**Vacuum palletizing gripper on its wrist**

**Who needs it**
- Packing plants that stack cartons on pallets with a four-axis arm. Carton sizes change with the order; a fitter with hand tools is on site.
- The product is the gripper, the wrist that turns it, and the front of the forearm and levelling link.

**Cartons and motion**
- 20 kg payload; 400 to 580 mm wide, 320 to 500 mm long, 230 to 350 mm high.
- Up to 1 g in any direction.
- Turns 180° each way; a loaded quarter turn takes at most 0.8 s.
- The carton must not fall at a stop, a power cut or a burst air tube.

**Limits**
- At most 190 mm from tool face to suction plane.
- At most 50 kg in all.
- At most 200 L/min of air at 0.5 MPa.
- Dry hall with carton dust, inside a guarded cell.

**Must fit**
- Tool face: ISO 9409-1-100-6-M8.
- Forearm: elbow face 650 mm from the wrist pivot, centred 18.5 mm above the pivot line; six M10 at ±58 mm across and -56, 0 and 56 mm up; two 8 mm dowels at (-58, -28) and (58, 28).
- Levelling link: its wrist pivot lies 111 mm farther from the elbow than the forearm's, and 101 mm higher. The elbow end has an M12 left-hand thread.
- Seen from the level wrist, the forearm rises toward the elbow by 0.5° to 86.5°.
- Supplies: 200 V three-phase, 24 V DC, air.

**Volume and maker**
- 60 a year.
- A job shop that builds machines to order. Tooling that needs thousands of parts to pay back is out, and its upright mill takes work up to 500 mm high.

## Design

## What 20 kg at 1 g asks

Lifting at 1 g doubles the carton's weight to 392 N. Sideways, it pushes with 196 N.

The levelling link sees the worst leverage. I put the gripper at 24 kg, 0.20 m below the wrist pivot, and the carton's middle 0.46 m below it. At 1 g sideways that is 47 + 90 N m, and the 82 mm offset of the tool axis adds 44 × 9.81 × 0.082 = 35 N m. With the forearm rising 6.5° the link's lever is 113 mm and it pulls 1,500 N. With the forearm nearly level the lever shrinks to 102 mm and the pull grows to 1,700 N.

## Suction lifts, plates steady

Plates alone would need 392 / (2 × 0.3) = 650 N each at a friction of 0.3, which risks crushing light cartons. Cups alone would let a carton swing on their bellows. So cups carry the weight and lightly loaded plates hold the sides.

The cups have 50 mm lips at 60 mm pitch. Staggering the rows by half a pitch lets them stand 42 mm apart with 1.6 mm between lips. There are 29 cups; one outer seat on the right head is plugged.

The shortest carton covers 18 cups. I count 38 N per cup at -59 kPa, a third of what the full lip area would give, so 18 hold 680 N against 392 N. Open cups must not spoil the vacuum: a 0.8 mm restrictor in each stem limits the leak to about 5 L/min. Six open cups take 30 of an ejector's 120 L/min, which leaves about three quarters of its -85 kPa, or -64 kPa; the check valves where its tubes reach the head take 5 of that. Each head has its own ejector, and a mesh keeps dust off each restrictor.

## Two strokes for one width range

One 150 mm stroke per plate would cover the widths. But the cups would stay bunched over the middle of a wide carton, and without a stop the plates would open 123 mm beyond each side of a 400 mm one. I split the motion: each head spreads up to 100 mm, and each plate moves 50 mm on its head. Together they clamp 346 to 646 mm.

All four cylinders have a 32 mm bore. The plates pull with 691 mm² × 0.3 MPa = 207 N. The spread cylinders pull with 345 N at 0.5 MPa, so clamping cannot push the heads apart. Spring-applied rod locks keep plates and heads from opening without air.

If the plate regulator is opened fully, 345 N on a plate's lower rim, 248 mm below the rod, puts 345 × 0.248 / 2 = 43 N m on each wing guide, rated 175. Each spread block gets about 54 N m in pitch and 20 in yaw, against 296. Both guides are size 15.

The outer spread position is a block clamped in a slot of the frame's cross member. A polyurethane buffer on it takes the blow, because short of full stroke the cylinder's cushion does not act.

## Spending the height

From tool face to cup lips I stack a 14 mm adapter, the 13 mm base plate with rails sunk 1 mm, 24 mm guides, an 8 mm carriage, 50 mm posts, an 8 mm cup bar, 19 mm of stem and 30 mm of cup: 165 mm. The posts set the biggest share. The 46 mm plate cylinder lies on the bar and passes 4 mm under the carriage.

## Turning the tool

Carton, spread heads, frame and geared-up rotor come to about 4 kg m² by estimate. A 400 W motor gives 1.27 N m × 80 × 0.75 = 76 N m at the tool and 225°/s. That is 19 rad/s², and a quarter turn in 0.61 s. On half that torque the turn takes 0.81 s, so a 200 W motor would have to exceed its rated torque.

The reducer is an 80:1 strain wave unit whose cross-roller bearing also carries the tool. A planetary gearbox would need two stages for 80:1, and so more height. The motor stands upright in the wrist, with a brake for stops. Screw friction carries the 228 N m peak: twelve M6 at 7 kN give 12 × 7,000 × 0.12 × 0.0625 = 630 N m. Diamond pins only set the angle.

## Hanging level from the arm

Two angular contact bearings, back to back, carry the wrist on a 25 mm shaft. Their centres are 67 mm apart, so the drive's peak torque loads each with 228 / 0.067 = 3.4 kN. A 1 g swing in line with the forearm adds half of the link's 1.7 kN and of the mass's 0.5 kN, and the link's 38 mm offset adds 1.7 × 38 / 67 = 1.0 kN. One bearing then sees about 5.5 kN. Caps clamp the inner rings against a sleeve, which sets the preload, and picked shims keep the cheeks from being bent.

The link pin stands out from a single ear, which leaves the other side open for the motor's leads. The link acts 19 mm from the ear, so the joint sees up to 32 N m; with 16 kN of clamping it gapes at 80 N m. A turnbuckle levels the cups.

The forearm is a welded box of 4 mm steel. With a wrist of about 8.5 kg, lifting at 1 g puts 52.5 × 2 × 9.81 = 1,030 N on its nose. Near the elbow end, 1,030 N × 0.605 m = 623 N m gives about 10 MPa. Stiffness and welding choose the sheet, not static strength. Fatigue at the flange's weld, with sideways swings and the drive's torque added, has yet to be worked out.

## Hose and leads past two moving joints

A hose wound straight round the tool axis would tighten over 360°. Instead the 10 mm air tube and the 24 V trunk cross as a rolling loop of 31 mm radius in a round tray. The motor's leads pass a clip on the link pin, set 25° above level, within the link's swing.

## Sixty sets a year

The wrist is sand cast in A356: milling it from solid would start with a block of about 16 kg. It needs draft and machining stock, and its pivot bores are finished in one set-up. Plates and bars are laser-cut 6061, milled where guides sit. Pins, caps and posts are turned. The cross members are sawn slot profile, and the tray is printed.

The forearm is laser-cut, folded and welded, then its elbow face and hub are machined. At about 700 mm it is too long to stand on the upright mill, so its flange is cut lying on a portal mill. Motor, reducer, bearings, guides, cylinders, valves, ejectors and cups are bought.

## Building and servicing it

Forearm and link are welded, bored and painted before bearings go in. Motor, flange and reducer are built as one unit and lifted into the wrist from below; they come out the same way. The wrist goes on the forearm, then the tool flange, the frame, the heads with their piped bars, and the plates. The cups push on next, and the filters and tees that hang in the tubes go in last. A gauge pin through the base plate sets the tool's zero, and must be used again after either drive joint has been opened.

## Check against the brief

- **Payload, 20 kg at 1 g:** lifting is met by calculation, 680 N against 392 N at the shortest carton. Across the plates, a locked one under air holds 607 N against 207 + 196 = 403 N. Along the cup bars it is missed if the plates' friction isn't counted: the shortest and tallest carton tips with 196 N × 0.175 m = 34 N m, and its end cups would see about 49 N against 38 N. So each stem needs a valve that shuts when its cup is open, in place of the restrictor: at -80 kPa a cup holds 38 × 80 / 59 = 52 N. The flow at which it shuts has to be worked out, so that leaky board doesn't shut it. So has the vacuum that such board leaves, since 49 N takes -76 kPa. To be tested, on leaky board too.
- **Carton width:** met, 346 to 646 mm.
- **Carton length:** met, with 18 cups covered at 320 mm.
- **Carton height:** met. The plates reach 202 mm below the top of a drawn-up carton, so much lower cartons are ruled out.
- **Turn:** ±180° met; quarter turn 0.61 s calculated, to be tested.
- **No fall:** at a stop or power cut, self-holding valves keep the vacuum on. But the cylinders are vented, and a plate's lock alone holds 400 N against up to 403 N, so the plates need stronger locks. To be tested. After a burst tube there is no reservoir: open cups soon bleed off the vacuum, and the locked plates' friction holds only 2 × 0.3 × 207 = 124 N against 196 N. Missed for heavy cartons that leave cups open. Besides the shutting valves, each head must carry a vacuum tank, sized on the cartons' measured leak to last until the load is set down. Check valves where the ejector's tubes reach the head keep a torn one from emptying it; without them even a head with all its cups covered would lose its vacuum. The tank adds weight and slows the release. A tube torn on the head itself still empties that head, since both distributors feed both rows. At the shortest carton the other head's 9 cups hold 342 N against 392 N, and off centre: missed. Each row needs a circuit and tank of its own, and what the remaining rows hold has to be worked out.
- **Hanging tubes:** missed. On the left, tubes dip about 120 mm below the carton's top and can drag on a neighbour of the same height. A torn tube could drop the load, so on both heads they must be held above the carton's top; the slack they need for the spread has to be worked out.
- **Height:** met, 165 mm against 190 mm.
- **Mass:** not shown. I estimate 46 kg without tubes, cables and vacuum tanks, which leaves 4 kg for them; their mass has to be worked out before release, and the whole weighed.
- **Air:** about 160 L/min expected; to be tested.
- **Dust and guarded cell:** mesh and in-line filters fitted; filter life to be tested. The pinching plates do need the guard.
- **Elbow:** met. The flange's screw and dowel holes are centred 18.5 mm above the pivot line, level with the middle of the forearm's end.
- **Tool face, link and supplies:** met. About 5° remains beyond the swing at each end, to the valve silencer below and the motor above.

Trade-offs I accept:
- Plate and hanger leg stand 20 mm outside the carton. With 25 mm of opening, the next carton is 45 mm away.
- The spread stops are reset by hand.
- Some tees and filters hang in their tubes, which loop wide of the frame.
- After a stop the controller must refill the cylinders' front chambers for 1 s before anything opens, since vented flow controls hold nothing back.

The model below still lacks the shutting valves, the tanks, the rows' separate circuits, the stronger plate locks and the higher tube runs. They hold up its release, because a carton could fall.

design.py (build123d, millimetres) builds the pieces and their assembly, and ends with product, the parts list, where each made piece names the folder of its shop programs. Its other words: bodies: what moves as one, the first standing still; joins: how the copies of a body hold; joints: a tree, each at 0 in the pose drawn; stops: copies that meet at the end of a range; couples: gears, screws, belts and cables; cables: drawn only; order: each copy with the way it comes from, and how far; show: about six seconds of the product at work; stands: false if it is held, hung or bolted down; mounted: what a wall, door or bench holds; part_of: the larger machine; carries: the load of its use; yearly: how many are made in a year; spec: the ratings, loads, sizes and flows of such a product; drives: what moves each axis; tools: tool points with their payload; unit: two parts of one bought reducer or screw. Part 1 of 4:

FILE: design.py
"""Two-head vacuum palletizing gripper with side plates, on the wrist of a four-axis arm.

x runs across the cup bars, y along them, z up from the lower edge of the side plates.
A head is drawn as the right one; the left is the same, turned half round.
Screws and nuts go in with medium-strength thread locker, port threads with sealant.
"""

from functools import cache
from math import cos, radians, sin, tan

from build123d import *


# ---------------------------------------------------------------- sizes

PITCH = {3: 0.5, 4: 0.7, 5: 0.8, 6: 1, 8: 1.25, 10: 1.5, 12: 1.75}  # ISO 261 coarse
CLEAR = {3: 3.4, 4: 4.5, 5: 5.5, 6: 6.6, 8: 9, 10: 10.5}
G18_D, G18_PITCH, G18_CORE, G18_DEPTH = 9.73, 0.907, 8.8, 8  # ISO 228 G1/8
LEAD = 0.5  # lead-in chamfer
SHEET = 8  # cup bars, carriages and side plates

# Side plate
PLATE_X, PLATE_L, PLATE_H, PLATE_R = 173, 280, 205, 4
WINDOW_W, WINDOW_H, WINDOW_Z, RIB_W = 87, 125, 42, 32
TAB_W, TAB_H = 190, 25
PLATE_TRAVEL = 50
PLATE_SINK_D, PLATE_SINK = 11.5, 3.5  # for button heads, which leave the hangers where their guides put them
HANGER_Y, HANGER_W, HANGER_LEG, HANGER_FOOT_Z = 120, 36, 12, 157
HANGER_PAD, HANGER_PAD_L, HANGER_SINK_D, HANGER_SINK = 9, 38, 7.5, 5
HANGER_SCREW_Z = (168, 196)
ARM_W, ARM_T, ARM_FOOT, ARM_Z, ARM_HOLE = 30, 10, 20, 210, 16  # it passes 8 over a carton that the cups have drawn up
ARM_SCREWS = [(y, ARM_Z + ARM_FOOT / 2) for y in (-8, 8)]
HANGER_SCREWS = [(y, z) for y in (-HANGER_Y, HANGER_Y) for z in HANGER_SCREW_Z]
BUSH_D, BUSH_BORE, BUSH_HEAD, BUSH_HEAD_T, BUSH_PLAY = 12, 8.4, 24, 3, 0.3
BUSH_L = ARM_T + 2 * BUSH_PLAY

# Cups and their bar
CUP_D, CUP_H, CUP_PITCH, LIP_Z = 50, 30, 60, 189
INNER_X, OUTER_X, INNER_CUPS, OUTER_CUPS = 99, 141, 7, 8
INNER_ROW = [(INNER_X, (k - (INNER_CUPS - 1) / 2) * CUP_PITCH) for k in range(INNER_CUPS)]
OUTER_ROW = [(OUTER_X, (k - (OUTER_CUPS - 1) / 2) * CUP_PITCH) for k in range(OUTER_CUPS)]
STEM_AF, STEM_HEX, STEM_D, STEM_PITCH, STEM_SHANK, STEM_THREAD = 16, 19, 10, 1, 16, 11
STEM_PORT, STEM_PORT_DEPTH, STEM_BORE = 6, 7, 5
NECK_D, NECK_L, COLLAR_D, COLLAR_T, MESH_D, MESH_T = 10, 5, 14, 3, 8, 1.5
# A restrictor in each stem: an uncovered cup draws 5 L/min at most, so a head with half its cups open still has about -55 kPa
ORIFICE_D, ORIFICE_Z = 0.8, (2.5, 6)  # between these heights above the nipple's end
BAR_Z = LIP_Z + CUP_H + STEM_HEX
BAR_TOP = BAR_Z + SHEET
WING_X, WING_Y, BAR_R = 265, 136, 8
BAR_CORNERS = [(76, 192), (136, 228), (163, 222), (163, WING_Y), (WING_X, WING_Y)]
POST_D, POST_L, POST_TAP = 12, 50, 14
POSTS = [(x, y) for x in (85, 166) for y in (-90, 90)]

# Size 15 profile guides with caged balls; each rail lies in a milled seat, against its inner shoulder
GUIDE_H, RAIL_W, RAIL_H, RAIL_PITCH, BLOCK_W, SEAT_W = 24, 15, 12.5, 60, 34, 16

PLATE_RAIL_X, PLATE_RAIL_L, PLATE_BLOCK_X, PLATE_BLOCK_L = 203, 150, 190, 64
WING_SEAT_X, WING_SEAT_R, WING_SEAT = 121, 6, 0.5
PLATE_RAIL_Z = BAR_Z + WING_SEAT
PLATE_RAIL_HOLES = [(k * RAIL_PITCH - 5, 0) for k in (-1, 0, 1)]
PLATE_BLOCK_HOLES = [(x, y) for x in (-13, 13) for y in (-13, 13)]
PLATE_RAIL_SCREWS = [(PLATE_RAIL_X + x, y) for y in (-HANGER_Y, HANGER_Y) for x, _ in PLATE_RAIL_HOLES]
HANGER_TOP = PLATE_RAIL_Z - GUIDE_H

# Both kinds of cylinder: bore 32 at 0.5 MPa. A spring-applied lock on the front cap lets the rod draw in, and holds it from
# being pulled out until air on the rear port frees it: neither a swinging carton nor a loss of air opens plates or heads
PISTON_D, ROD_D, LOCK_L = 32, 12, 32
COMPACT_W, COMPACT_CAP, COMPACT_PISTON, COMPACT_ROD, COMPACT_X = 46, 6.5, 20, 7, 267
COMPACT_L = LOCK_L + 2 * COMPACT_CAP + COMPACT_PISTON + PLATE_TRAVEL
COMPACT_Z = BAR_TOP + COMPACT_W / 2
COMPACT_HOLES = [(x, y) for x in (-105, -12) for y in (-17, 17)]
COMPACT_SCREWS = [(COMPACT_X + x, y) for x, y in COMPACT_HOLES]
WASHER_D, WASHER_T = 24, 2  # ISO 7093, M8
ARM_X = COMPACT_X + COMPACT_ROD + WASHER_T + BUSH_PLAY
ARM_TOP = COMPACT_Z + ARM_HOLE
SPREAD_TRAVEL = 100
CYL_W, CYL_BODY, CYL_CAP, CYL_BOSS, CYL_ROD, CYL_THREAD = 45, 94 + SPREAD_TRAVEL, 28, 30, 26, 22  # ISO 15552
CYL_L = LOCK_L + CYL_BODY
CYL_HOLES = [(y, z) for y in (-16.25, 16.25) for z in (-16.25, 16.25)]
CYL_X, CYL_Y = 50, 116
JOINT_X, JOINT_L = CYL_X + 37, 45  # floating joint, M10 x 1.25

# Vacuum distributors
DIST_L, DIST_W, DIST_H, DIST_BORE_Z, DIST_X, DIST_Y = 56, 36, 28, 10, 228, 80
DIST_PORTS_X = (-11, 11)
DIST_HOLES = [(22, 12), (-22, -12)]
DIST_SCREWS = [(DIST_X + x, side * DIST_Y + y) for side in (-1, 1) for x, y in DIST_HOLES]

# Carriage, on long blocks rated 296 N m in pitch and yaw; the same pull puts 74 on each
CARRIAGE_Z = BAR_TOP + POST_L
CARRIAGE_TOP = CARRIAGE_Z + SHEET
CARRIAGE_X0, CARRIAGE_X1, CARRIAGE_Y, CARRIAGE_R = 75, 178, 110, 5
CARRIAGE_WINDOW = (67, 64)
RAIL_Y, BLOCK_L, BLOCK_X = 60, 79, 100
RAIL_Z = CARRIAGE_TOP + GUIDE_H
RAIL_HOLES = [((k - 3.5) * RAIL_PITCH, 0) for k in range(8)]
BLOCK_HOLES = [(x, y) for x in (-17, 17) for y in (-13, 13)]
BLOCK_SCREWS = [(BLOCK_X + x, side * RAIL_Y + y) for side in (-1, 1) for x, y in BLOCK_HOLES]
LUG_T, LUG_W, LUG_H, LUG_TAP = 14, 30, 54, 14  # rod bracket
LUG_X = JOINT_X + JOINT_L + LUG_T / 2
LUG_HOLES = [(0, -8), (0, 8)]
LUG_SCREWS = [(LUG_X, CYL_Y + y) for _, y in LUG_HOLES]

# Frame
BASE_L, BASE_W, BASE_T, BASE_R, BASE_SEAT = 490, 170, 13, 5, 1
BASE_Z = RAIL_Z - BASE_SEAT
BASE_TOP = BASE_Z + BASE_T
CYL_Z = BASE_Z + BASE_T / 2
RAIL_SCREWS = [(x, side * RAIL_Y) for side in (-1, 1) for x, _ in RAIL_HOLES]
PROFILE, PROFILE_BORE = 20, 4.2  # slot 6 profile, 20 x 20
PROFILE_Y = (BASE_W - PROFILE) / 2
PROFILE_SLOT = [(3, 10), (3, 8.2), (6, 8.2), (6, 7), (3, 4)]  # half of one slot
PROFILE_SCREWS = [(x, side * PROFILE_Y) for side in (-1, 1) for x in (-165, -55, 55, 165)]
MEMBER_TOP = BASE_TOP + PROFILE
MEMBER_SINK_D, MEMBER_SINK = 9, 6.4  # counterbores for those screws
ANGLE_A, ANGLE_B, ANGLE_T = 50, 55, 8  # cylinder bracket
ANGLE_HEEL = CYL_Y - BASE_W / 2
ANGLE_HOLES_X = (24, 40)
EDGE_HOLES_X = [CYL_X + x for x in ANGLE_HOLES_X] + [CYL_X - CYL_L - x for x in ANGLE_HOLES_X]
EDGE_TAP = 14

# Each head spreads against a stop that slides in the cross member's outer slot, to any setting from 0 to 100:
# with the plates' own stroke that clamps every width from 346 to 646
STOP_L, STOP_T, STOP_H, STOP_FINGER, STOP_REACH, STOP_ROOT = 44, 9, 18, 12, 30, 4
STOP_HOLES_X = (-36, -23, -10)
BUFFER_D, BUFFER_L, BUFFER_Y, BUFFER_STUD, BUFFER_STUD_L = 12, 8, 22, 4, 10  # short of full stroke it stands in for the cylinder's cushion
STOP_END = BUFFER_L + STOP_FINGER
STOP_X = LUG_X + LUG_T / 2 + SPREAD_TRAVEL

# Air and electric units on the frame
MANIFOLD_X, MANIFOLD_L, MANIFOLD_W, MANIFOLD_H = -212, 56, 126, 38
STATIONS = [(k - 2) * 18 for k in range(5)]
MANIFOLD_HOLES = [(x, y) for x in (-22, 22) for y in (-55, 55)]
VALVE_L, VALVE_W, VALVE_H = 76, 17, 25
VALVE_HOLES = [(-14, -5), (14, 5)]
EJECTOR_X, EJECTOR_Y, EJECTOR_L, EJECTOR_W, EJECTOR_H = 158, -10, 76, 30, 32
EJECTOR_HOLES = [(-32, -9), (32, 9)]
JUNCTION_X, JUNCTION_L, JUNCTION_W, JUNCTION_H = 218, 40, 124, 22
JUNCTION_HOLES = [(0, -56), (0, 56)]
JUNCTION_PORTS = [(x, (k - 2.5) * 17) for x in (-10, 10) for k in range(6)]
MANIFOLD_SCREWS = [(MANIFOLD_X + x, y) for x, y in MANIFOLD_HOLES]
EJECTOR_SCREWS = [(side * EJECTOR_X - y, EJECTOR_Y + x) for side in (-1, 1) for x, y in EJECTOR_HOLES]
JUNCTION_SCREWS = [(JUNCTION_X + x, y) for x, y in JUNCTION_HOLES]


def ring(d, count, start=0):
    """Points evenly spaced on a bolt circle."""
    turns = [radians(start + 360 * k / count) for k in range(count)]
    return [(d / 2 * cos(t), d / 2 * sin(t)) for t in turns]


# Tool flange, ISO 9409-1-100-6-M8, and the gripper's adapter
FLANGE_D, FLANGE_T, FLANGE_PILOT, FLANGE_WEB, DOWEL_D = 125, 22, 63, 6, 8
TOOL_BOLTS, TOOL_DOWEL = ring(100, 6), ring(100, 1, 30)
ADAPTER_T, ADAPTER_BORE, ADAPTER_SPIGOT, BASE_PILOT = 14, 30, 5, 40
ADAPTER_SCREWS = ring(76, 2, 90)
FLANGE_Z = BASE_TOP + ADAPTER_T
FIT = 0.03  # comes off each pilot
DOWEL_PRESS, DOWEL_SLIP = DOWEL_D - FIT, DOWEL_D + FIT
MASTER_AT, MASTER_D, MASTER_DEPTH = [(66, -35)], 6, 8  # a gauge pin through base plate and tray into the wrist sets the tool's zero

# Air tube and trunk cross the tool axis as a rolling loop in a tray on the frame: from a clip under the wrist round the tool flange,
# through a half turn, and back along the tray's wall. The half turn rolls 118 degrees each way for the tool's 180
HOSE_D, TRUNK_D, LOOP_BEND = 10, 5, 31
LOOP_INNER = (FLANGE_D + HOSE_D + 1) / 2
LOOP_OUTER = LOOP_INNER + 2 * LOOP_BEND
LOOP_START, LOOP_END, LOOP_POST_R = 135, 90, 79  # degrees from +x: the clip, and the gate in the wall
TRAY_T, TRAY_H, TRAY_BORE, TRAY_GATE, TRAY_EAR, TRAY_EAR_T = 2.4, 21, FLANGE_D + 3, 30, 18, 3.9
TRAY_R = LOOP_OUTER + (HOSE_D + 1) / 2
TRAY_SCREWS = [(x, side * PROFILE_Y) for side in (-1, 1) for x in (-126, 126)]
TRAY_TIES, TRAY_TIE_R = (78, 86), LOOP_OUTER - HOSE_D / 2 - 2

# Strain wave reducer size 32 and 400 W servo motor with its brake
RATIO = 80
OUTPUT_Z = FLANGE_Z + FLANGE_T
OUTPUT_D, OUTPUT_PILOT, OUTPUT_SPIGOT, OUTPUT_BOLTS = 80, 26, 4, ring(55, 8)
OUTPUT_TAP, OUTPUT_HEAD_ROOM = 15, 18  # M10
REDUCER_D, REDUCER_BODY, REDUCER_RIM, REDUCER_H, REDUCER_PILOT, REDUCER_SPIGOT = 138, 113, 12, 36, 90, 9
REDUCER_BOLTS, REDUCER_TAP = ring(125, 12, 15), 12
UNIT_BOLTS = ring(125, 2)  # two M4 keep reducer and motor flange together while the drive is lifted in
PEG_D, PEG_DEPTH = 5, 8  # dowels that clock the drive in the wrist, and the tool flange on the drive
PEG_HEAD = 4.9  # their heads leave room for the place of the reducer's holes; the pilots centre, the screws carry the torque
DRIVE_PEG_ANGLE, OUTPUT_PEG_ANGLE, PEG_LAND = 270, 22.5, 1
DRIVE_PEG, OUTPUT_PEG = ring(125, 1, DRIVE_PEG_ANGLE), ring(71, 1, OUTPUT_PEG_ANGLE)
SEAT_Z = OUTPUT_Z + REDUCER_H
RIM_T, WRIST_BORE, SPIGOT_H, BOSS_D, MOUNT_H, GREASE_D, GREASE_H, PLUG_Z = 8, 100, 26, 84, 30, 76, 14, 20
MOTOR_W, MOTOR_L, MOTOR_FOOT, MOTOR_PILOT, MOTOR_SHAFT, MOTOR_TAP = 60, 119, 7, 50, 14, 11
MOTOR_BOLTS = ring(70, 4, 45)
MOTOR_SEAL, MOTOR_SEAL_D, MOTOR_SEAL_DEPTH = (MOTOR_PILOT, 1.5), 54.2, 1.15  # O-ring round the motor's pilot
MOTOR_Z = SEAT_Z + MOUNT_H
WRIST_Z = SEAT_Z + RIM_T

# Wrist housing, heights from its lower face
PIVOT, LINK_PIVOT = (82, 69), (-29, 170)
WRIST_HALF, DRAFT, STOCK = 73.5, 1.2, 3
WRIST_ROWS = [(-STOCK, -74), (55, -71), (115, -65), (170, -56), (215, -47)]  # height, front face
CORNER_X = -34  # where the round front corners run into the sides
FORK_HALF, DECK_T, DECK_REAR, TUB_H, TUB_FRONT = 52, 19, 74, 62, -52
CHEEK_R, CHEEK_FOOT_X, EAR_H = 36, 48, 202
EAR_CORNERS = [(60, 132), (58, 192), (-15, EAR_H - 1), (-19, EAR_H + STOCK)]
CAP_SEAT_Y, CAP_SEAT_D = 69.5, 76
EAR_SEAT_Y, EAR_SEAT_D, EAR_RECESS_Y, EAR_RECESS_D = 57, 32, 71, 30
# The ear's raised pad, at its root in the wall and at its face: y, corners, and the radii at front and rear
EAR_PAD = [(-58, [(-51, 130), (58, 130), (56, 189), (-49, 194)], 20, 8), (-75, [(-48, 151), (54, 151), (53, 185), (-48, 190)], 18, 6)]
PAD_BLEND = 3
CONDUIT_POST_AT, CONDUIT_POST_D, CONDUIT_POST_L = (-30, -62.5), 14, 21
CLIP_ANGLE, CLIP_REACH, CLIP_SIDE, CLIP_Z, CLIP_PAD_H = 22, 80, 18, 28, 44  # seat of the lower conduit clip
CONDUIT_D, CLIP_TAP, CLIP_LEAN = 17, 12, 30  # a braided sleeve of bore 16 round the air tube (10) and the trunk cable (5)
EARTH_AT, EARTH_Y, EARTH_SEAT_D, EARTH_TAP, ACCESS_D = (-18, 44), 70.5, 22, 11, 7  # in the far wall

# Wrist pivot
CAP_D, CAP_T, CAP_NOSE, CAP_RECESS, CAP_RECESS_T, CAP_TAP = 68, 5, 32, 28, 2, 11
CAP_BOLTS = ring(56, 6, 90)
SHAFT_D, SHAFT_L, END_TAP = 25, 135, 18  # 1 shorter than the room between the caps, so its screws clamp the inner rings
HUB_D, HUB_W, HUB_SEAT = 66, 98, 23
HUB_CIRCLIP = (55, 2.15, 2)  # DIN 472, 52: groove diameter, groove width, ring thickness
BIG_BEARING, SEAL_T = (SHAFT_D, 52, 15), 7  # 7205 B, a pair back to back
BEARING_PRESS = 0.025  # N7 under the outer rings, which turn against the load
SLEEVE_L, SLEEVE_BORE = HUB_W - 2 * HUB_SEAT, 25.2  # faced 0.02 under the measured span of the circlips, which is the preload
SHIM_T = 0.5  # picked from 0.3 to 0.8 to fill the gap under each clamped cap, so that the cheeks aren't bent
CAP_REACH = CAP_SEAT_Y + SHIM_T - SLEEVE_L / 2 - BIG_BEARING[2]

# Link pivot
PIN_D, PIN_HEAD, PIN_HEAD_T = 17, 22, 10
SPACER_L, SPACER_FOOT, SPACER_FOOT_T = 12, 30, 3
PIN_WASHER = (8.4, 23, 4)  # DIN 6340, hardened
SMALL_BEARING = (PIN_D, 35, 14)  # 3003, double row
EYE_D, EYE_W, EYE_FLAT, EYE_PLAY, EYE_PRESS = 50, 30, 22.5, 0.2, 0.012
EYE_CIRCLIP = (37, 1.6, 1.5)  # DIN 472, 35
PIN_STACK = SPACER_L + SMALL_BEARING[2]
PIN_L = PIN_STACK + EAR_RECESS_Y - EAR_SEAT_Y - 0.5
LINK_Y = -EAR_SEAT_Y + SPACER_L + SMALL_BEARING[2] / 2
LEAD_CLIP_RISE = 25

# Forearm and levelling link; they go on to the arm's elbow from a dowelled flange and a turnbuckle
ARM_SLOPE = 6.5
FOREARM_L, FOREARM_W, NOSE_R, FOREARM_T, FOREARM_BEND, FOREARM_TAPER = 640, 90, 48, 4, 6, 3.5
NOSE_L, RELIEF, WELD_GAP = 34, 4, 0.3
SLOT_L, SLOT_H, SLOTS_X = 198, 40, (216, 506)
FOREARM_TOP = NOSE_R + (FOREARM_L - NOSE_L) * tan(radians(FOREARM_TAPER))
END_T, END_W, END_H, END_R, END_WINDOW, END_HOLE = 10, 140, 140, 10, (66, 104), 11
END_BOLTS = [(y, z) for y in (-58, 58) for z in (-56, 0, 56)]
END_DOWELS = [(-58, -28), (58, 28)]
END_RISE = 18.5  # from the pivot line to the middle of the elbow's holes
LINK_W, LINK_WALL, LINK_L = 20, 2, 750
# A turnbuckle screw trims the link's length until the cups hang level
SOCKET_D, SOCKET_L, SOCKET_SPIGOT, TRIM_D, TRIM_TAP, TRIM_IN, TRIM_L = 28, 34, 6, 12, 24, 16, 80

TOP = (Align.CENTER, Align.CENTER, Align.MAX)
BOTTOM = (Align.CENTER, Align.CENTER, Align.MIN)
X, Y, Z = Vector(1, 0, 0), Vector(0, 1, 0), Vector(0, 0, 1)


# ---------------------------------------------------------------- features


def facing(at, way, x=None):
    """A place at a point, its z axis along way."""
    return Location(Plane(at, z_dir=way, x_dir=x))


def above(points, z):
    return [facing((x, y, z), Z) for x, y in points]


def below(points, z):
    return [facing((x, y, z), -Z) for x, y in points]


def drill(places, d, depth):
    """Holes into the faces that the places stand on."""
    with Locations(*places):
        Cylinder(d / 2, depth, align=TOP, mode=Mode.SUBTRACT)


def core_depth(d, depth):
    return depth + 3 * PITCH[d]


def tap(places, d, depth):
    """Blind tapped holes."""
    drill(places, d, depth)
    drill(places, d - PITCH[d], core_depth(d, depth))


def countersink(places, d, depth):
    """Through holes for ISO 10642 screws."""
    drill(places, CLEAR[d], depth)
    with Locations(*places):
        Cone(d / 2, 1.12 * d, 0.62 * d, align=TOP, mode=Mode.SUBTRACT)


def counterbore(places, d, depth, head, sunk):
    """Through holes for screws with sunk heads."""
    drill(places, CLEAR[d], depth)
    drill(places, head, sunk)


def blind_ream(places, d, depth):
    """Reamed holes, with the drilled room under them."""
    drill(places, d, depth)
    drill(places, round(d) - 0.2, depth + 2)


def boss(places, d, height):
    with Locations(*places):
        Cylinder(d / 2, height, align=BOTTOM)


def chamfered(corners):
    """A turned profile (r, z); a third number is the chamfer at that corner."""
    points = []
    for k, (r, z, *size) in enumerate(corners):
        if not size:
            points.append((r, z))
            continue
        for other in (corners[k - 1], corners[(k + 1) % len(corners)]):
            way = Vector(other[0] - r, other[1] - z).normalized() * size[0]
            points.append((r + way.X, z + way.Y))
    return points


def outline(corners, plane=Plane.XY):
    """A face from its corners."""
    return plane * Face(Wire.make_polygon(corners))


def spin(corners, mode=Mode.ADD):
    """Revolves a profile (r, z) about z."""
    revolve(outline(chamfered(corners), Plane.XZ), Axis.Z, mode=mode)


def hexagon(flats, z0, z1):
    """A hexagon prism about z, flats facing y."""
    with BuildSketch(Plane.XY.offset(z0), mode=Mode.PRIVATE) as section:
        RegularPolygon(flats / 2, 6, major_radius=False)
    return extrude(section.sketch, z1 - z0, mode=Mode.PRIVATE)


# ---------------------------------------------------------------- gripper pieces


def make_side_plate():
    """Lies flat, the face that meets the carton up."""
    with BuildPart() as plate:
        with BuildSketch() as face:
            Rectangle(PLATE_L, PLATE_H, align=(Align.CENTER, Align.MIN))
            Rectangle(TAB_W, PLATE_H + TAB_H, align=(Align.CENTER, Align.MIN))
            with Locations((0, WINDOW_Z + WINDOW_H / 2)), GridLocations(WINDOW_W + RIB_W, 0, 2, 1):
                Rectangle(WINDOW_W, WINDOW_H, mode=Mode.SUBTRACT)
            fillet(face.vertices(), PLATE_R)
        extrude(amount=SHEET)
        counterbore(above(HANGER_SCREWS + ARM_SCREWS, SHEET), 6, SHEET, PLATE_SINK_D, PLATE_SINK)
    return plate.part


HANGER_BACK = PLATE_X + SHEET - PLATE_BLOCK_X  # the face that carries the plate
HANGER_H = HANGER_TOP - HANGER_FOOT_Z
HANGER_OUTLINE = [
    (-HANGER_PAD_L / 2, 0),
    (-HANGER_PAD_L / 2, -HANGER_PAD),
    (HANGER_BACK, -HANGER_PAD),
    (HANGER_BACK, -HANGER_H),
    (HANGER_BACK + HANGER_LEG, -HANGER_H),
    (HANGER_BACK + HANGER_LEG, -HANGER_PAD),
    (HANGER_PAD_L / 2, -HANGER_PAD),
    (HANGER_PAD_L / 2, 0),
]


def make_plate_hanger():
    """Origin in the middle of the face under the guide block."""
    with BuildPart() as hanger:
        extrude(outline(HANGER_OUTLINE, Plane.XZ), HANGER_W / 2, both=True)
        counterbore(below(PLATE_BLOCK_HOLES, -HANGER_PAD), 4, HANGER_PAD, HANGER_SINK_D, HANGER_SINK)
        drill([facing((HANGER_BACK, 0, z - HANGER_TOP), -X) for z in HANGER_SCREW_Z], 6, HANGER_LEG)
    return hanger.part


ARM_REACH, ARM_H, ARM_ROOT = ARM_X - PLATE_X - SHEET, ARM_TOP - ARM_Z, 8


def make_drive_arm():
    """Lies on its side: the foot runs along x from the side plate, the upright along y to the rod."""
    with BuildPart() as arm:
        with BuildSketch() as side:
            Rectangle(ARM_REACH + ARM_T, ARM_H, align=Align.MIN)
            with Locations((0, ARM_FOOT)):
                Rectangle(ARM_REACH, ARM_H, align=Align.MIN, mode=Mode.SUBTRACT)
            fillet(side.vertices().sort_by_distance((ARM_REACH, ARM_FOOT, 0))[0], ARM_ROOT)
            fillet(side.vertices().sort_by_distance((ARM_REACH + ARM_T, 0, 0))[0], 2 * ARM_ROOT)
        extrude(amount=ARM_W / 2, both=True)
        drill([facing((ARM_REACH + ARM_T, COMPACT_Z - ARM_Z, 0), X)], ARM_HOLE, ARM_T)
        tap([facing((0, z - ARM_Z, y), -X) for y, z in ARM_SCREWS], 6, EDGE_TAP)
    return arm.part


BUSH_OUTSIDE = [(BUSH_HEAD / 2, BUSH_HEAD_T, LEAD), (BUSH_HEAD / 2, 0, 0.3), (BUSH_D / 2, 0), (BUSH_D / 2, -BUSH_L, 0.3)]


def make_floating_bush():
    """Clamped to the rod. It floats 2 each way in the drive arm, twice what the arm lifts under the cylinder's whole pull."""
    with BuildPart() as bush:
        spin([(0, BUSH_HEAD_T), *BUSH_OUTSIDE, (0, -BUSH_L)])
        drill(above([(0, 0)], BUSH_HEAD_T), BUSH_BORE, BUSH_HEAD_T + BUSH_L)
    return bush.part


def seat_y(rail_y):
    """The middle of a rail's seat."""
    return rail_y + (SEAT_W - RAIL_W) / 2


def make_cup_bar():
    with BuildPart() as bar:
        with BuildSketch() as face:
            Polygon(*[(x, -y) for x, y in BAR_CORNERS], *reversed(BAR_CORNERS), align=None)
            fillet(face.vertices(), BAR_R)
        extrude(amount=SHEET)
        with BuildSketch(), Locations((WING_X, -seat_y(HANGER_Y)), (WING_X, seat_y(HANGER_Y))):
            RectangleRounded(2 * (WING_X - WING_SEAT_X), SEAT_W, WING_SEAT_R)
        extrude(amount=WING_SEAT, mode=Mode.SUBTRACT)
        drill(above(INNER_ROW + OUTER_ROW, SHEET), CLEAR[STEM_D], SHEET)
        drill(above(POSTS, SHEET), CLEAR[6], SHEET)
        drill(above(COMPACT_SCREWS, SHEET), CLEAR[5], SHEET)
        drill(above(DIST_SCREWS + PLATE_RAIL_SCREWS, SHEET), 4, SHEET)
    return bar.part


STEM_END = -STEM_HEX - NECK_L - COLLAR_T
STEM_CORNER = STEM_AF / 2 + 1.5
STEM_SHANK_PROFILE = [(STEM_D / 2, STEM_SHANK, 0.7), (STEM_D / 2, 0), (STEM_CORNER, 0)]
STEM_NIPPLE_PROFILE = [
    (STEM_CORNER, -STEM_HEX),
    (NECK_D / 2, -STEM_HEX),
    (NECK_D / 2, STEM_END + COLLAR_T),
    (COLLAR_D / 2, STEM_END + COLLAR_T),
    (COLLAR_D / 2, STEM_END, 1.5),
]


def make_cup_stem():
    """Origin on the shoulder under the bar. M10 x 1 shank with an M6 port; the cup snaps over the collar. The mesh keeps dust off the restrictor."""
    low, high = (STEM_END + z for z in ORIFICE_Z)
    bore, fine, point = STEM_BORE / 2, ORIFICE_D / 2, (STEM_BORE - ORIFICE_D) / 2 * tan(radians(20))
    with BuildPart() as stem:
        passage = [(bore, STEM_END), (bore, low), (fine, low + point), (fine, high - point), (bore, high), (bore, STEM_SHANK)]
        spin([*STEM_SHANK_PROFILE, *STEM_NIPPLE_PROFILE, *passage])
        add(hexagon(STEM_AF, STEM_END, STEM_SHANK), mode=Mode.INTERSECT)
        drill(above([(0, 0)], STEM_SHANK), STEM_PORT, STEM_PORT_DEPTH)
        drill(below([(0, 0)], STEM_END), MESH_D, MESH_T)
    return stem.part


def make_post():
    with BuildPart() as post:
        spin([(0, POST_L), (POST_D / 2, POST_L, LEAD), (POST_D / 2, 0, LEAD), (0, 0)])
        tap(above([(0, 0)], POST_L) + below([(0, 0)], 0), 6, POST_TAP)
    return post.part


DIST_ENDS = [facing((side * DIST_L / 2, 0, DIST_BORE_Z), side * X) for side in (-1, 1)]
DIST_SIDES = [facing((x, DIST_W / 2, DIST_BORE_Z), Y) for x in DIST_PORTS_X]
DIST_TOP = above([(0, 0)], DIST_H)
DIST_SIDE_DEPTH, DIST_TOP_DEPTH = DIST_W / 2 - 1, DIST_H - DIST_BORE_Z - 1


def make_distributor():
    """G1/8 ports: one at each end of the gallery, two at the side, one on top."""
    with BuildPart() as block:
        Box(DIST_L, DIST_W, DIST_H, align=BOTTOM)
        drill(DIST_ENDS + DIST_SIDES + DIST_TOP, G18_D, G18_DEPTH)
        drill(DIST_ENDS[:1], G18_CORE, DIST_L)
        drill(DIST_SIDES, G18_CORE, DIST_SIDE_DEPTH)
        drill(DIST_TOP, G18_CORE, DIST_TOP_DEPTH)
        drill(above(DIST_HOLES, DIST_H), CLEAR[4], DIST_H)
    return block.part


def make_carriage():
    middle = (CARRIAGE_X0 + CARRIAGE_X1) / 2
    with BuildPart() as carriage:
        with BuildSketch() as face:
            with Locations((middle, 0)):
                Rectangle(CARRIAGE_X1 - CARRIAGE_X0, 2 * CARRIAGE_Y)
                Rectangle(*CARRIAGE_WINDOW, mode=Mode.SUBTRACT)
            with Locations((LUG_X, CYL_Y)):
                Rectangle(LUG_T + 2 * CARRIAGE_R, LUG_W + 2 * CARRIAGE_R)
            fillet(face.vertices(), CARRIAGE_R)
        extrude(amount=SHEET)
        drill(above(BLOCK_SCREWS, SHEET), CLEAR[4], SHEET)
        drill(above(LUG_SCREWS, SHEET), CLEAR[6], SHEET)
        countersink(above(POSTS, SHEET), 6, SHEET)
    return carriage.part


def make_rod_bracket():
    with BuildPart() as bracket:
        Box(LUG_T, LUG_W, LUG_H, align=BOTTOM)
        drill([facing((LUG_T / 2, 0, CYL_Z - CARRIAGE_TOP), X)], CLEAR[10], LUG_T)
        tap(below(LUG_HOLES, 0), 6, LUG_TAP)
    return bracket.part


BUFFER_SEAT = facing((BUFFER_L, BUFFER_Y, 0), -X)


def make_spread_stop():
    """Origin in the face on the cross member, level with the buffer's face that the rod bracket meets."""
    corners = [(-STOP_L, 0), (STOP_END, 0), (STOP_END, STOP_REACH), (BUFFER_L, STOP_REACH), (BUFFER_L, STOP_T), (-STOP_L, STOP_T)]
    with BuildPart() as stop:
        with BuildSketch() as plan:
            Polygon(*corners, align=None)
            fillet(plan.vertices().sort_by_distance((BUFFER_L, STOP_T, 0))[0], STOP_ROOT)
        extrude(amount=STOP_H / 2, both=True)
        drill([facing((x, 0, 0), -Y) for x in STOP_HOLES_X], CLEAR[5], STOP_T)
        drill([BUFFER_SEAT], BUFFER_STUD, STOP_FINGER)
    return stop.part


def polar(r, angle, z=0):
    return Vector(r, 0, z).rotate(Axis.Z, angle)


def make_loop_tray():
    """Origin on the tool axis, in the face that lies on the cross members."""
    outside = TRAY_R + TRAY_T
    with BuildPart() as tray:
        with BuildSketch(), Locations(*[(x - x / abs(x) * TRAY_EAR / 2, y) for x, y in TRAY_SCREWS]):
            RectangleRounded(2 * TRAY_EAR, TRAY_EAR, 4)
        extrude(amount=TRAY_EAR_T)
        Cylinder(outside, TRAY_H, align=BOTTOM)
        drill(above([(0, 0)], TRAY_H), 2 * TRAY_R, TRAY_H - TRAY_T)
        drill(above([(0, 0)], TRAY_T), TRAY_BORE, TRAY_T)
        gate = [(0, 0), *[tuple(polar(2 * outside, LOOP_END + angle))[:2] for angle in (0, TRAY_GATE)]]
        extrude(outline(gate, Plane.XY.offset(TRAY_T)), TRAY_H, dir=Z, mode=Mode.SUBTRACT)
        drill([facing(polar(TRAY_TIE_R, angle, TRAY_T), Z) for angle in TRAY_TIES], 4.5, TRAY_T)
        drill(above(MASTER_AT, TRAY_T), MASTER_D + 2, TRAY_T)
        drill(above(TRAY_SCREWS, TRAY_EAR_T), CLEAR[5], TRAY_EAR_T)
    return tray.part


def make_cylinder_bracket():
    """Origin in the middle of the cylinder's end face (ISO 15552, bore 32)."""
    with BuildPart() as bracket:
        with BuildSketch(), Locations((0, -ANGLE_HEEL)):
            Rectangle(ANGLE_A, ANGLE_T, align=Align.MIN)
            Rectangle(ANGLE_T, ANGLE_B, align=Align.MIN)
        extrude(amount=CYL_W / 2, both=True)
        drill([facing((ANGLE_T, 0, 0), X)], CYL_BOSS, ANGLE_T)
        drill([facing((ANGLE_T, y, z), X) for y, z in CYL_HOLES], CLEAR[6], ANGLE_T)
        drill([facing((x, -ANGLE_HEEL, 0), -Y) for x in ANGLE_HOLES_X], CLEAR[6], ANGLE_T)
    return bracket.part


def profile_section():
    """Corners of the 20 x 20 profile."""
    side = [(PROFILE / 2, PROFILE / 2 - 1), (PROFILE / 2 - 1, PROFILE / 2), *PROFILE_SLOT, *[(-u, v) for u, v in reversed(PROFILE_SLOT)]]
    return [tuple(Vector(u, v).rotate(Axis.Z, turn))[:2] for turn in (0, 90, 180, 270) for u, v in side]


def make_cross_member():
    with BuildPart() as member:
        extrude(outline(profile_section(), Plane.YZ), BASE_L / 2, both=True)
        drill([facing((BASE_L / 2, 0, 0), X)], PROFILE_BORE, BASE_L)
    return member.part


EDGE_HOLES = [facing((side * x, side * BASE_W / 2, BASE_T / 2), side * Y) for side in (-1, 1) for x in EDGE_HOLES_X]
UNIT_SCREWS = MANIFOLD_SCREWS + EJECTOR_SCREWS + JUNCTION_SCREWS


def make_base_plate():
    with BuildPart() as base:
        with BuildSketch():
            RectangleRounded(BASE_L, BASE_W, BASE_R)
            Circle(BASE_PILOT / 2, mode=Mode.SUBTRACT)
        extrude(amount=BASE_T)
        with Locations((0, -seat_y(RAIL_Y)), (0, seat_y(RAIL_Y))):
            Box(BASE_L, SEAT_W, BASE_SEAT, align=BOTTOM, mode=Mode.SUBTRACT)
        drill(above(MASTER_AT, BASE_T), MASTER_D, BASE_T)
        drill(above(TOOL_BOLTS, BASE_T), CLEAR[8], BASE_T)
        drill(above(TOOL_DOWEL, BASE_T), DOWEL_SLIP, BASE_T)
        drill(above(ADAPTER_SCREWS, BASE_T), CLEAR[6], BASE_T)
        drill(above(RAIL_SCREWS + UNIT_SCREWS, BASE_T), 4, BASE_T)
        counterbore(below(PROFILE_SCREWS, 0), 5, BASE_T, MEMBER_SINK_D, MEMBER_SINK)
        tap(EDGE_HOLES, 6, EDGE_TAP)
    return base.part


ADAPTER_TOP = [((FLANGE_PILOT - FIT) / 2, ADAPTER_T + ADAPTER_SPIGOT, 1), ((FLANGE_PILOT - FIT) / 2, ADAPTER_T), (FLANGE_D / 2, ADAPTER_T, LEAD)]
ADAPTER_UNDER = [(FLANGE_D / 2, 0, LEAD), ((BASE_PILOT - FIT) / 2, 0), ((BASE_PILOT - FIT) / 2, -ADAPTER_SPIGOT, 1)]


def make_tool_adapter():
    with BuildPart() as adapter:
        spin([(ADAPTER_BORE / 2, ADAPTER_T + ADAPTER_SPIGOT), *ADAPTER_TOP, *ADAPTER_UNDER, (ADAPTER_BORE / 2, -ADAPTER_SPIGOT)])
        drill(above(TOOL_BOLTS, ADAPTER_T), CLEAR[8], ADAPTER_T)
        drill(above(TOOL_DOWEL, ADAPTER_T), DOWEL_PRESS, ADAPTER_T)
        drill(above(ADAPTER_SCREWS, ADAPTER_T), 6, ADAPTER_T)
    return adapter.part


# ---------------------------------------------------------------- wrist pieces

FLANGE_BORE = 18
FLANGE_TOP = [((OUTPUT_PILOT - FIT) / 2, FLANGE_T + OUTPUT_SPIGOT, LEAD), ((OUTPUT_PILOT - FIT) / 2, FLANGE_T), (FLANGE_D / 2, FLANGE_T, 1)]
FLANGE_INSIDE = [(FLANGE_PILOT / 2, 0, 1), (FLANGE_PILOT / 2, FLANGE_T - FLANGE_WEB), (FLANGE_BORE / 2, FLANGE_T - FLANGE_WEB)]


def make_tool_flange():
    """Origin on the tool face. The pilot centres on the eight lands between the screw heads."""
    with BuildPart() as flange:
        spin([(FLANGE_BORE / 2, FLANGE_T + OUTPUT_SPIGOT), *FLANGE_TOP, (FLANGE_D / 2, 0, 1), *FLANGE_INSIDE])
        drill(above(OUTPUT_BOLTS, FLANGE_T), CLEAR[10], FLANGE_WEB)
        drill(below(OUTPUT_BOLTS, 0), OUTPUT_HEAD_ROOM, FLANGE_T - FLANGE_WEB)
        drill(above(TOOL_BOLTS, FLANGE_T), 8, FLANGE_T)
        drill(above(TOOL_DOWEL, FLANGE_T), DOWEL_SLIP, FLANGE_T)
        drill(above(OUTPUT_PEG, FLANGE_T), PEG_D - FIT, FLANGE_T)
    return flange.part


MOUNT_OUTSIDE = [
    (BOSS_D / 2, MOUNT_H, LEAD),
    (BOSS_D / 2, SPIGOT_H),
    ((WRIST_BORE - FIT) / 2, SPIGOT_H, 1),
    ((WRIST_BORE - FIT) / 2, RIM_T),
    (REDUCER_D / 2, RIM_T, LEAD),
]
MOUNT_INSIDE = [
    (REDUCER_PILOT / 2, 0, 1),
    (REDUCER_PILOT / 2, REDUCER_SPIGOT + 1),
    (GREASE_D / 2, REDUCER_SPIGOT + 1),
    (GREASE_D / 2, GREASE_H),
    (MOTOR_PILOT / 2, GREASE_H),
]
GREASE_TAP = 10
GREASE_PORT = facing((0, WRIST_BORE / 2, PLUG_Z), Y)
MOUNT_STEP = [(MOTOR_SEAL_D / 2, MOUNT_H), (MOTOR_SEAL_D / 2, MOUNT_H - MOTOR_SEAL_DEPTH), (MOTOR_PILOT / 2, MOUNT_H - MOTOR_SEAL_DEPTH, 0.2)]


def make_motor_flange():
    """Origin on the reducer's face. It centres motor and reducer and closes the grease room."""
    with BuildPart() as flange:
        spin([*reversed(MOUNT_STEP), *MOUNT_OUTSIDE, (REDUCER_D / 2, 0, LEAD), *MOUNT_INSIDE])
        drill(above(REDUCER_BOLTS, RIM_T), CLEAR[6], RIM_T)
        drill(above(UNIT_BOLTS, RIM_T), 4, RIM_T)
        drill(above(DRIVE_PEG, RIM_T), PEG_D - FIT, RIM_T)
        tap(above(MOTOR_BOLTS, MOUNT_H), 5, MOTOR_TAP)
        tap([GREASE_PORT], 6, GREASE_TAP)
        drill([GREASE_PORT], 5, WRIST_BORE / 2)
    return flange.part


def leaning(size, z):
    """A half width of the wrist at height z, with its draft."""
    return size - z * tan(radians(DRAFT))


def cheek_point(angle, r=CHEEK_R):
    return (PIVOT[0] + r * cos(radians(angle)), PIVOT[1] + r * sin(radians(angle)))


def tub_section(z, front, half, r):
    """A level section with a rounded front, open to the rear."""
    box = outline([(front, -half), (150, -half), (150, half), (front, half)], Plane.XY.offset(z))
    return box.fillet_2d(r, box.vertices().group_by(Axis.X)[0])


def pad_section(y, corners, front, rear):
    """It leans with the wall, about the height of the link's pivot."""
    up = Z.rotate(Axis.X, -DRAFT)
    with BuildSketch(Plane(Vector(0, y, LINK_PIVOT[1]) - up * LINK_PIVOT[1], x_dir=X, z_dir=X.cross(up)), mode=Mode.PRIVATE) as section:
        Polygon(*corners, align=None)
        ends = section.vertices().sort_by(Axis.X)
        fillet(ends[:2], front)
        fillet(section.vertices().sort_by(Axis.X)[-2:], rear)
    return section.sketch


@cache
def wrist_casting():
    """The housing as cast: a tub for the drive, a fork for the forearm, and an ear for the link."""
    foot, crown = WRIST_ROWS[0][0], WRIST_ROWS[-1][0]
    heel = (cheek_point(0)[0] + (PIVOT[1] - foot) * tan(radians(DRAFT)), foot)
    grown = [(z, -leaning(-FORK_HALF, z - DECK_T)) for z in (DECK_T, crown + 1)]
    with BuildPart() as casting:
        loft([tub_section(z, front, leaning(WRIST_HALF, z), CORNER_X - front) for z, front in WRIST_ROWS])
        with BuildSketch(Plane.XZ) as side:
            with BuildLine():
                Polyline(cheek_point(DRAFT), heel, (-90, foot), (-90, EAR_H + STOCK), *reversed(EAR_CORNERS), cheek_point(42))
                ThreePointArc(cheek_point(42), cheek_point(20), cheek_point(DRAFT))
            make_face()
            fillet(side.vertices().sort_by_distance((*EAR_CORNERS[0], 0))[0], 20)
            fillet(side.vertices().sort_by_distance((*EAR_CORNERS[1], 0))[0], 10)
        extrude(amount=90, both=True, mode=Mode.INTERSECT)
        # the far cheek and the front wall stop well below the ear
        with BuildSketch(Plane.XZ):
            with BuildLine():
                Polyline(cheek_point(115), (-5, TUB_H), (-90, TUB_H), (-90, crown), (150, crown), (150, cheek_point(42)[1]), cheek_point(42))
                ThreePointArc(cheek_point(42), cheek_point(80), cheek_point(115))
            make_face()
        extrude(amount=-90, mode=Mode.SUBTRACT)
        with BuildSketch(Plane.YZ):
            with BuildLine():
                Polyline((0, TUB_H), (1, TUB_H), (1, crown + 1), (-grown[1][1], crown + 1), (leaning(-FORK_HALF, 140 - DECK_T), 140))
                TangentArc((0, TUB_H), (leaning(-FORK_HALF, 140 - DECK_T), 140), tangent=(-1, 0.6))
            make_face()
        extrude(amount=-90, mode=Mode.SUBTRACT)
        room = loft([tub_section(z, TUB_FRONT + FORK_HALF - half, half, 30) for z, half in grown], ruled=True, mode=Mode.PRIVATE)
        add(room.fillet(4, room.edges().group_by(Axis.Z)[0].sort_by(Axis.X)[:-1]), mode=Mode.SUBTRACT)
        gap = [(z, -leaning(-FORK_HALF, z - DECK_T)) for z in (foot, DECK_T + 8)]
        loft([tub_section(z, DECK_REAR + FORK_HALF - half, half, 6) for z, half in gap], ruled=True, mode=Mode.SUBTRACT)
        loft([pad_section(*level) for level in EAR_PAD], ruled=True)
        fillet(casting.edges(Select.NEW), PAD_BLEND)
        with Locations((0, 0, foot)):
            Cone(WRIST_BORE / 2 - STOCK - 1, WRIST_BORE / 2 - STOCK, 30, align=BOTTOM, mode=Mode.SUBTRACT)
    return casting.part


CHEEK_TANGENT = -52  # where the cheek's underside leaves its round end
CAP_SEATS = [facing((PIVOT[0], side * CAP_SEAT_Y, PIVOT[1]), side * Y, X) for side in (-1, 1)]
EAR_RECESS = facing((LINK_PIVOT[0], -EAR_RECESS_Y, LINK_PIVOT[1]), -Y)
EAR_SEAT = facing((LINK_PIVOT[0], -EAR_SEAT_Y, LINK_PIVOT[1]), Y)
EAR_TOP = facing((*CONDUIT_POST_AT, EAR_H), Z, X)
EARTH_SEAT = facing((EARTH_AT[0], EARTH_Y, EARTH_AT[1]), Y, Z)
ACCESS = facing((0, WRIST_HALF, PLUG_Z - RIM_T), Y)  # to the grease plug
ACCESS_DEPTH = WRIST_HALF - WRIST_BORE / 2 + 1
LOOP_SEAT = facing(polar(LOOP_POST_R, LOOP_START), -Z, polar(1, LOOP_START - 90))
CLIP_WAY = (-X).rotate(Axis.Z, CLIP_ANGLE)
CLIP_SEAT = facing(CLIP_WAY * CLIP_REACH + Z.cross(CLIP_WAY) * CLIP_SIDE + Z * CLIP_Z, CLIP_WAY, Z)

def make_wrist_housing():
    """Origin on the tool axis, in the face that the drive is screwed to."""
    with BuildPart() as housing:
        add(wrist_casting())
        split(bisect_by=Plane.XY, keep=Keep.TOP)
        split(bisect_by=Plane.XY.offset(EAR_H), keep=Keep.BOTTOM)
        with BuildSketch(Plane.XZ.offset(FORK_HALF - 2), mode=Mode.PRIVATE) as underside:
            with BuildLine():
                Polyline(cheek_point(CHEEK_TANGENT), (CHEEK_FOOT_X, 0), (130, 0), (130, PIVOT[1]), cheek_point(0))
                ThreePointArc(cheek_point(0), cheek_point(CHEEK_TANGENT / 2), cheek_point(CHEEK_TANGENT))
            make_face()
        wedge = extrude(underside.sketch, 30, dir=-Y, mode=Mode.SUBTRACT)
        mirror(wedge, Plane.XZ, mode=Mode.SUBTRACT)
        for seat, d in [*zip(CAP_SEATS, [CAP_SEAT_D] * 2), (EAR_RECESS, EAR_RECESS_D), (EAR_SEAT, EAR_SEAT_D), (EARTH_SEAT, EARTH_SEAT_D)]:
            drill([seat * Pos(Z=6)], d, 6)
        with Locations(CLIP_SEAT * Pos(CLIP_PAD_H / 2 - CLIP_Z)):
            Box(CLIP_PAD_H, 60, 6, align=BOTTOM, mode=Mode.SUBTRACT)
        drill(below([(0, 0)], 0), WRIST_BORE, DECK_T + 5)
        drill(CAP_SEATS, CAP_NOSE, 22)
        drill([EAR_RECESS], PIN_D, EAR_RECESS_Y - EAR_SEAT_Y + 1)
        tap(below(REDUCER_BOLTS, 0), 6, REDUCER_TAP)
        tap([seat * Pos(*at) for seat in CAP_SEATS for at in CAP_BOLTS], 5, CAP_TAP)
        tap([EAR_TOP, CLIP_SEAT, LOOP_SEAT], 5, CLIP_TAP)
        blind_ream(below(DRIVE_PEG, 0), PEG_D + FIT, PEG_DEPTH)
        blind_ream(below(MASTER_AT, 0), MASTER_D, MASTER_DEPTH)
        tap([EARTH_SEAT], 5, EARTH_TAP)
        drill([ACCESS], ACCESS_D, ACCESS_DEPTH)
    return housing.part


CAP_FLOOR = (SHAFT_L + 1) / 2 - CAP_SEAT_Y - SHIM_T
CAP_OUTSIDE = [(CAP_D / 2, 0, LEAD), ((CAP_NOSE - FIT) / 2, 0), ((CAP_NOSE - FIT) / 2, -CAP_REACH, 0.8)]
CAP_INSIDE = [(SHAFT_D / 2, -CAP_REACH, LEAD), (SHAFT_D / 2, CAP_FLOOR), (CLEAR[8] / 2, CAP_FLOOR)]


def make_pivot_cap():
    """Origin on the face that bears on its shim. The seal runs on its nose, which clamps the inner ring."""
    with BuildPart() as cap:
        spin([(CLEAR[8] / 2, CAP_T), (CAP_D / 2, CAP_T, 1), *CAP_OUTSIDE, *CAP_INSIDE])
        drill(above([(0, 0)], CAP_T), CAP_RECESS, CAP_RECESS_T)
        drill(above(CAP_BOLTS, CAP_T), CLEAR[5], CAP_T)
    return cap.part


def make_cap_shim():
    with BuildPart() as shim:
        with BuildSketch():
            Circle(CAP_D / 2)
            Circle(CAP_NOSE / 2 + 0.3, mode=Mode.SUBTRACT)
        extrude(amount=SHIM_T)
        drill(above(CAP_BOLTS, SHIM_T), CLEAR[5], SHIM_T)
    return shim.part


def make_bearing_sleeve():
    """Between the inner rings of the wrist's bearings."""
    bore, outside, end = SLEEVE_BORE / 2, CAP_NOSE / 2, SLEEVE_L / 2
    with BuildPart() as sleeve:
        spin([(bore, end, LEAD), (outside, end, 0.3), (outside, -end, 0.3), (bore, -end, LEAD)])
    return sleeve.part


SHAFT_R = (SHAFT_D - 0.02) / 2


def make_wrist_shaft():
    with BuildPart() as shaft:
        spin([(0, SHAFT_L / 2), (SHAFT_R, SHAFT_L / 2, 1), (SHAFT_R, -SHAFT_L / 2, 1), (0, -SHAFT_L / 2)])
        tap(above([(0, 0)], SHAFT_L / 2) + below([(0, 0)], -SHAFT_L / 2), 8, END_TAP)
    return shaft.part


PIN_OUTSIDE = [((PIN_D - 0.02) / 2, PIN_L, 0.8), ((PIN_D - 0.02) / 2, 0), (PIN_HEAD / 2, 0, 0.3), (PIN_HEAD / 2, -PIN_HEAD_T, LEAD)]


def make_link_pin():
    with BuildPart() as pin:
        spin([(0, PIN_L), *PIN_OUTSIDE, (0, -PIN_HEAD_T)])
        tap(above([(0, 0)], PIN_L), 8, END_TAP)
        tap(below([(0, 0)], -PIN_HEAD_T), 5, CLIP_TAP)
    return pin.part


SPACER_BORE = 17.5
SPACER_OUTSIDE = [(PIN_HEAD / 2, SPACER_L, 0.3), (PIN_HEAD / 2, SPACER_FOOT_T), (SPACER_FOOT / 2, SPACER_FOOT_T, 0.3), (SPACER_FOOT / 2, 0, 0.3)]


def make_link_spacer():
    with BuildPart() as spacer:
        spin([(SPACER_BORE / 2, SPACER_L), *SPACER_OUTSIDE, (SPACER_BORE / 2, 0)])
    return spacer.part


def make_conduit_post():
    with BuildPart() as post:
        spin([(0, CONDUIT_POST_L), (CONDUIT_POST_D / 2, CONDUIT_POST_L, LEAD), (CONDUIT_POST_D / 2, 0, LEAD), (0, 0)])
        drill(above([(0, 0)], CONDUIT_POST_L), CLEAR[5], CONDUIT_POST_L)
    return post.part


# ---------------------------------------------------------------- forearm and link


SEAT_LEAD = 0.8


def housing_ring(d, width, bore, flanks, groove_d):
    """The profile of a ring that is bored straight through, with a circlip groove toward each end."""
    inner, outer = flanks
    groove = [(bore / 2, inner), (groove_d / 2, inner), (groove_d / 2, outer), (bore / 2, outer)]
    half = [*groove, (bore / 2, width / 2, SEAT_LEAD), (d / 2, width / 2, LEAD)]
    return half + [(r, -z, *size) for r, z, *size in reversed(half)]


HUB_GROOVE = SLEEVE_L / 2 - HUB_CIRCLIP[2]  # each circlip is the shoulder of the bearing outside it
HUB = (HUB_D, HUB_W, BIG_BEARING[1] - BEARING_PRESS, (HUB_GROOVE, HUB_GROOVE + HUB_CIRCLIP[1]), HUB_CIRCLIP[0])


def make_forearm_hub():
    with BuildPart() as hub:
        spin(housing_ring(*HUB))
    return hub.part


FOLD = FOREARM_BEND + FOREARM_T
WEB_HALF = NOSE_R - FOLD
WEB_TOP = FOREARM_TOP - FOLD


def forearm_web():
    """The flat side of the forearm, between its two folds."""
    with BuildSketch(mode=Mode.PRIVATE) as web:
        Polygon((0, -WEB_HALF), (FOREARM_L, -WEB_HALF), (FOREARM_L, WEB_TOP), (NOSE_L, WEB_HALF), (0, WEB_HALF), align=None)
        Rectangle(NOSE_L - RELIEF, 2 * NOSE_R, align=(Align.MIN, Align.CENTER))
        with BuildLine():
            ThreePointArc((0, NOSE_R), (-NOSE_R, 0), (0, -NOSE_R))
            Line((0, -NOSE_R), (0, NOSE_R))
        make_face()
        with Locations(*[(NOSE_L - RELIEF / 2, side * WEB_HALF) for side in (-1, 1)]):
            SlotCenterToCenter(RELIEF, RELIEF, rotation=90, mode=Mode.SUBTRACT)
        Circle((HUB_D + WELD_GAP) / 2, mode=Mode.SUBTRACT)
        with Locations(*[(x, 0) for x in SLOTS_X]):
            SlotOverall(SLOT_L, SLOT_H, mode=Mode.SUBTRACT)
    return web.sketch


FOLD_LINES = [((FOREARM_L, -WEB_HALF), (NOSE_L, -WEB_HALF)), ((NOSE_L, WEB_HALF), (FOREARM_L, WEB_TOP))]


def make_forearm_far_side():
    """A tapered channel, outside down; two of them are welded edge to edge."""
    with BuildPart() as side:
        extrude(forearm_web(), FOREARM_T)
        for start, end in FOLD_LINES:
            along = Vector(end) - Vector(start)
            with BuildSketch(Plane(start, x_dir=Z.cross(along), z_dir=along)):
                with Locations((0, FOLD)):
                    Circle(FOLD)
                    Circle(FOREARM_BEND, mode=Mode.SUBTRACT)
                Rectangle(FOLD, FOLD, align=Align.MIN, mode=Mode.INTERSECT)
                with Locations((FOREARM_BEND, FOLD)):
                    Rectangle(FOREARM_T, FOREARM_W / 2 - FOLD, align=Align.MIN)
            extrude(amount=along.length)
    return side.part


def make_forearm_near_side():
    with BuildPart() as side:
        add(mirror(make_forearm_far_side(), Plane.XZ, mode=Mode.PRIVATE))
    return side.part


NOSE_W, NOSE_LEG = FOREARM_W - 2 * FOREARM_T, NOSE_L - 1


def make_forearm_nose():
    """A rolled strip that closes the forearm round its hub."""
    with BuildPart() as nose:
        with BuildSketch():
            with Locations((NOSE_LEG, 0)):
                SlotCenterToCenter(2 * NOSE_LEG, 2 * NOSE_R)
                SlotCenterToCenter(2 * NOSE_LEG, 2 * (NOSE_R - FOREARM_T), mode=Mode.SUBTRACT)
                Rectangle(4 * NOSE_R, 4 * NOSE_R, align=(Align.MIN, Align.CENTER), mode=Mode.SUBTRACT)
        extrude(amount=NOSE_W / 2, both=True)
    return nose.part


def make_forearm_flange():
    with BuildPart() as flange:
        with BuildSketch():
            RectangleRounded(END_W, END_H, END_R)
            RectangleRounded(*END_WINDOW, END_R, mode=Mode.SUBTRACT)
        extrude(amount=END_T)
        drill(above(END_BOLTS, END_T), END_HOLE, END_T)
        drill(above(END_DOWELS, END_T), DOWEL_SLIP, END_T)
    return flange.part


EYE_GROOVE = (SMALL_BEARING[2] + EYE_PLAY) / 2  # the bearing lies between the circlips
EYE = (EYE_D, EYE_W, SMALL_BEARING[1] - EYE_PRESS, (EYE_GROOVE, EYE_GROOVE + EYE_CIRCLIP[1]), EYE_CIRCLIP[0])


def make_link_eye():
    with BuildPart() as eye:
        spin(housing_ring(*EYE))
        split(bisect_by=Plane.YZ.offset(EYE_FLAT), keep=Keep.BOTTOM)
    return eye.part


LINK_CORNER = 3


def make_link_tube():
    with BuildPart() as tube:
        with BuildSketch(Plane.YZ):
            RectangleRounded(LINK_W, LINK_W, LINK_CORNER)
            RectangleRounded(LINK_W - 2 * LINK_WALL, LINK_W - 2 * LINK_WALL, LINK_CORNER - LINK_WALL, mode=Mode.SUBTRACT)
        extrude(amount=LINK_L)
    return tube.part


SOCKET_PILOT = LINK_W / 2 - LINK_WALL - 0.2
SOCKET_OUTSIDE = [(SOCKET_D / 2, SOCKET_L, 1), (SOCKET_D / 2, 0, 0.3), (SOCKET_PILOT, 0), (SOCKET_PILOT, -SOCKET_SPIGOT, LEAD)]


def make_link_socket():
    """Welded on the tube's end, which it vents; tapped for the turnbuckle screw."""
    with BuildPart() as socket:
        spin([(0, SOCKET_L), *SOCKET_OUTSIDE, (0, -SOCKET_SPIGOT)])
        drill(above([(0, 0)], SOCKET_L), TRIM_D, TRIM_TAP)
        drill(above([(0, 0)], SOCKET_L), 10.3, SOCKET_L + SOCKET_SPIGOT)
    return socket.part


# ---------------------------------------------------------------- standard parts

HEAD_D = {3: 5.5, 4: 7, 5: 8.5, 6: 10, 8: 13, 10: 16}
KEY = {3: 2.5, 4: 3, 5: 4, 6: 5, 8: 6, 10: 8}


def shank(d, length):
    return [(d / 2, -length, 0.6 * min(PITCH[d], 1)), (0, -length)]


@cache
def cap_screw(d, length):
    """ISO 4762"""
    with BuildPart() as screw:
        spin([(0, d), (HEAD_D[d] / 2, d, d / 12), (HEAD_D[d] / 2, 0), (d / 2, 0), *shank(d, length)])
        add(hexagon(KEY[d], 0.45 * d, d), mode=Mode.SUBTRACT)
    return screw.part


@cache
def flat_screw(d, length):
    """ISO 10642"""
    with BuildPart() as screw:
        spin([(0, 0), (1.12 * d, 0), (d / 2, -0.62 * d), *shank(d, length)])
        add(hexagon(KEY[d - 1], -0.44 * d, 0), mode=Mode.SUBTRACT)
    return screw.part
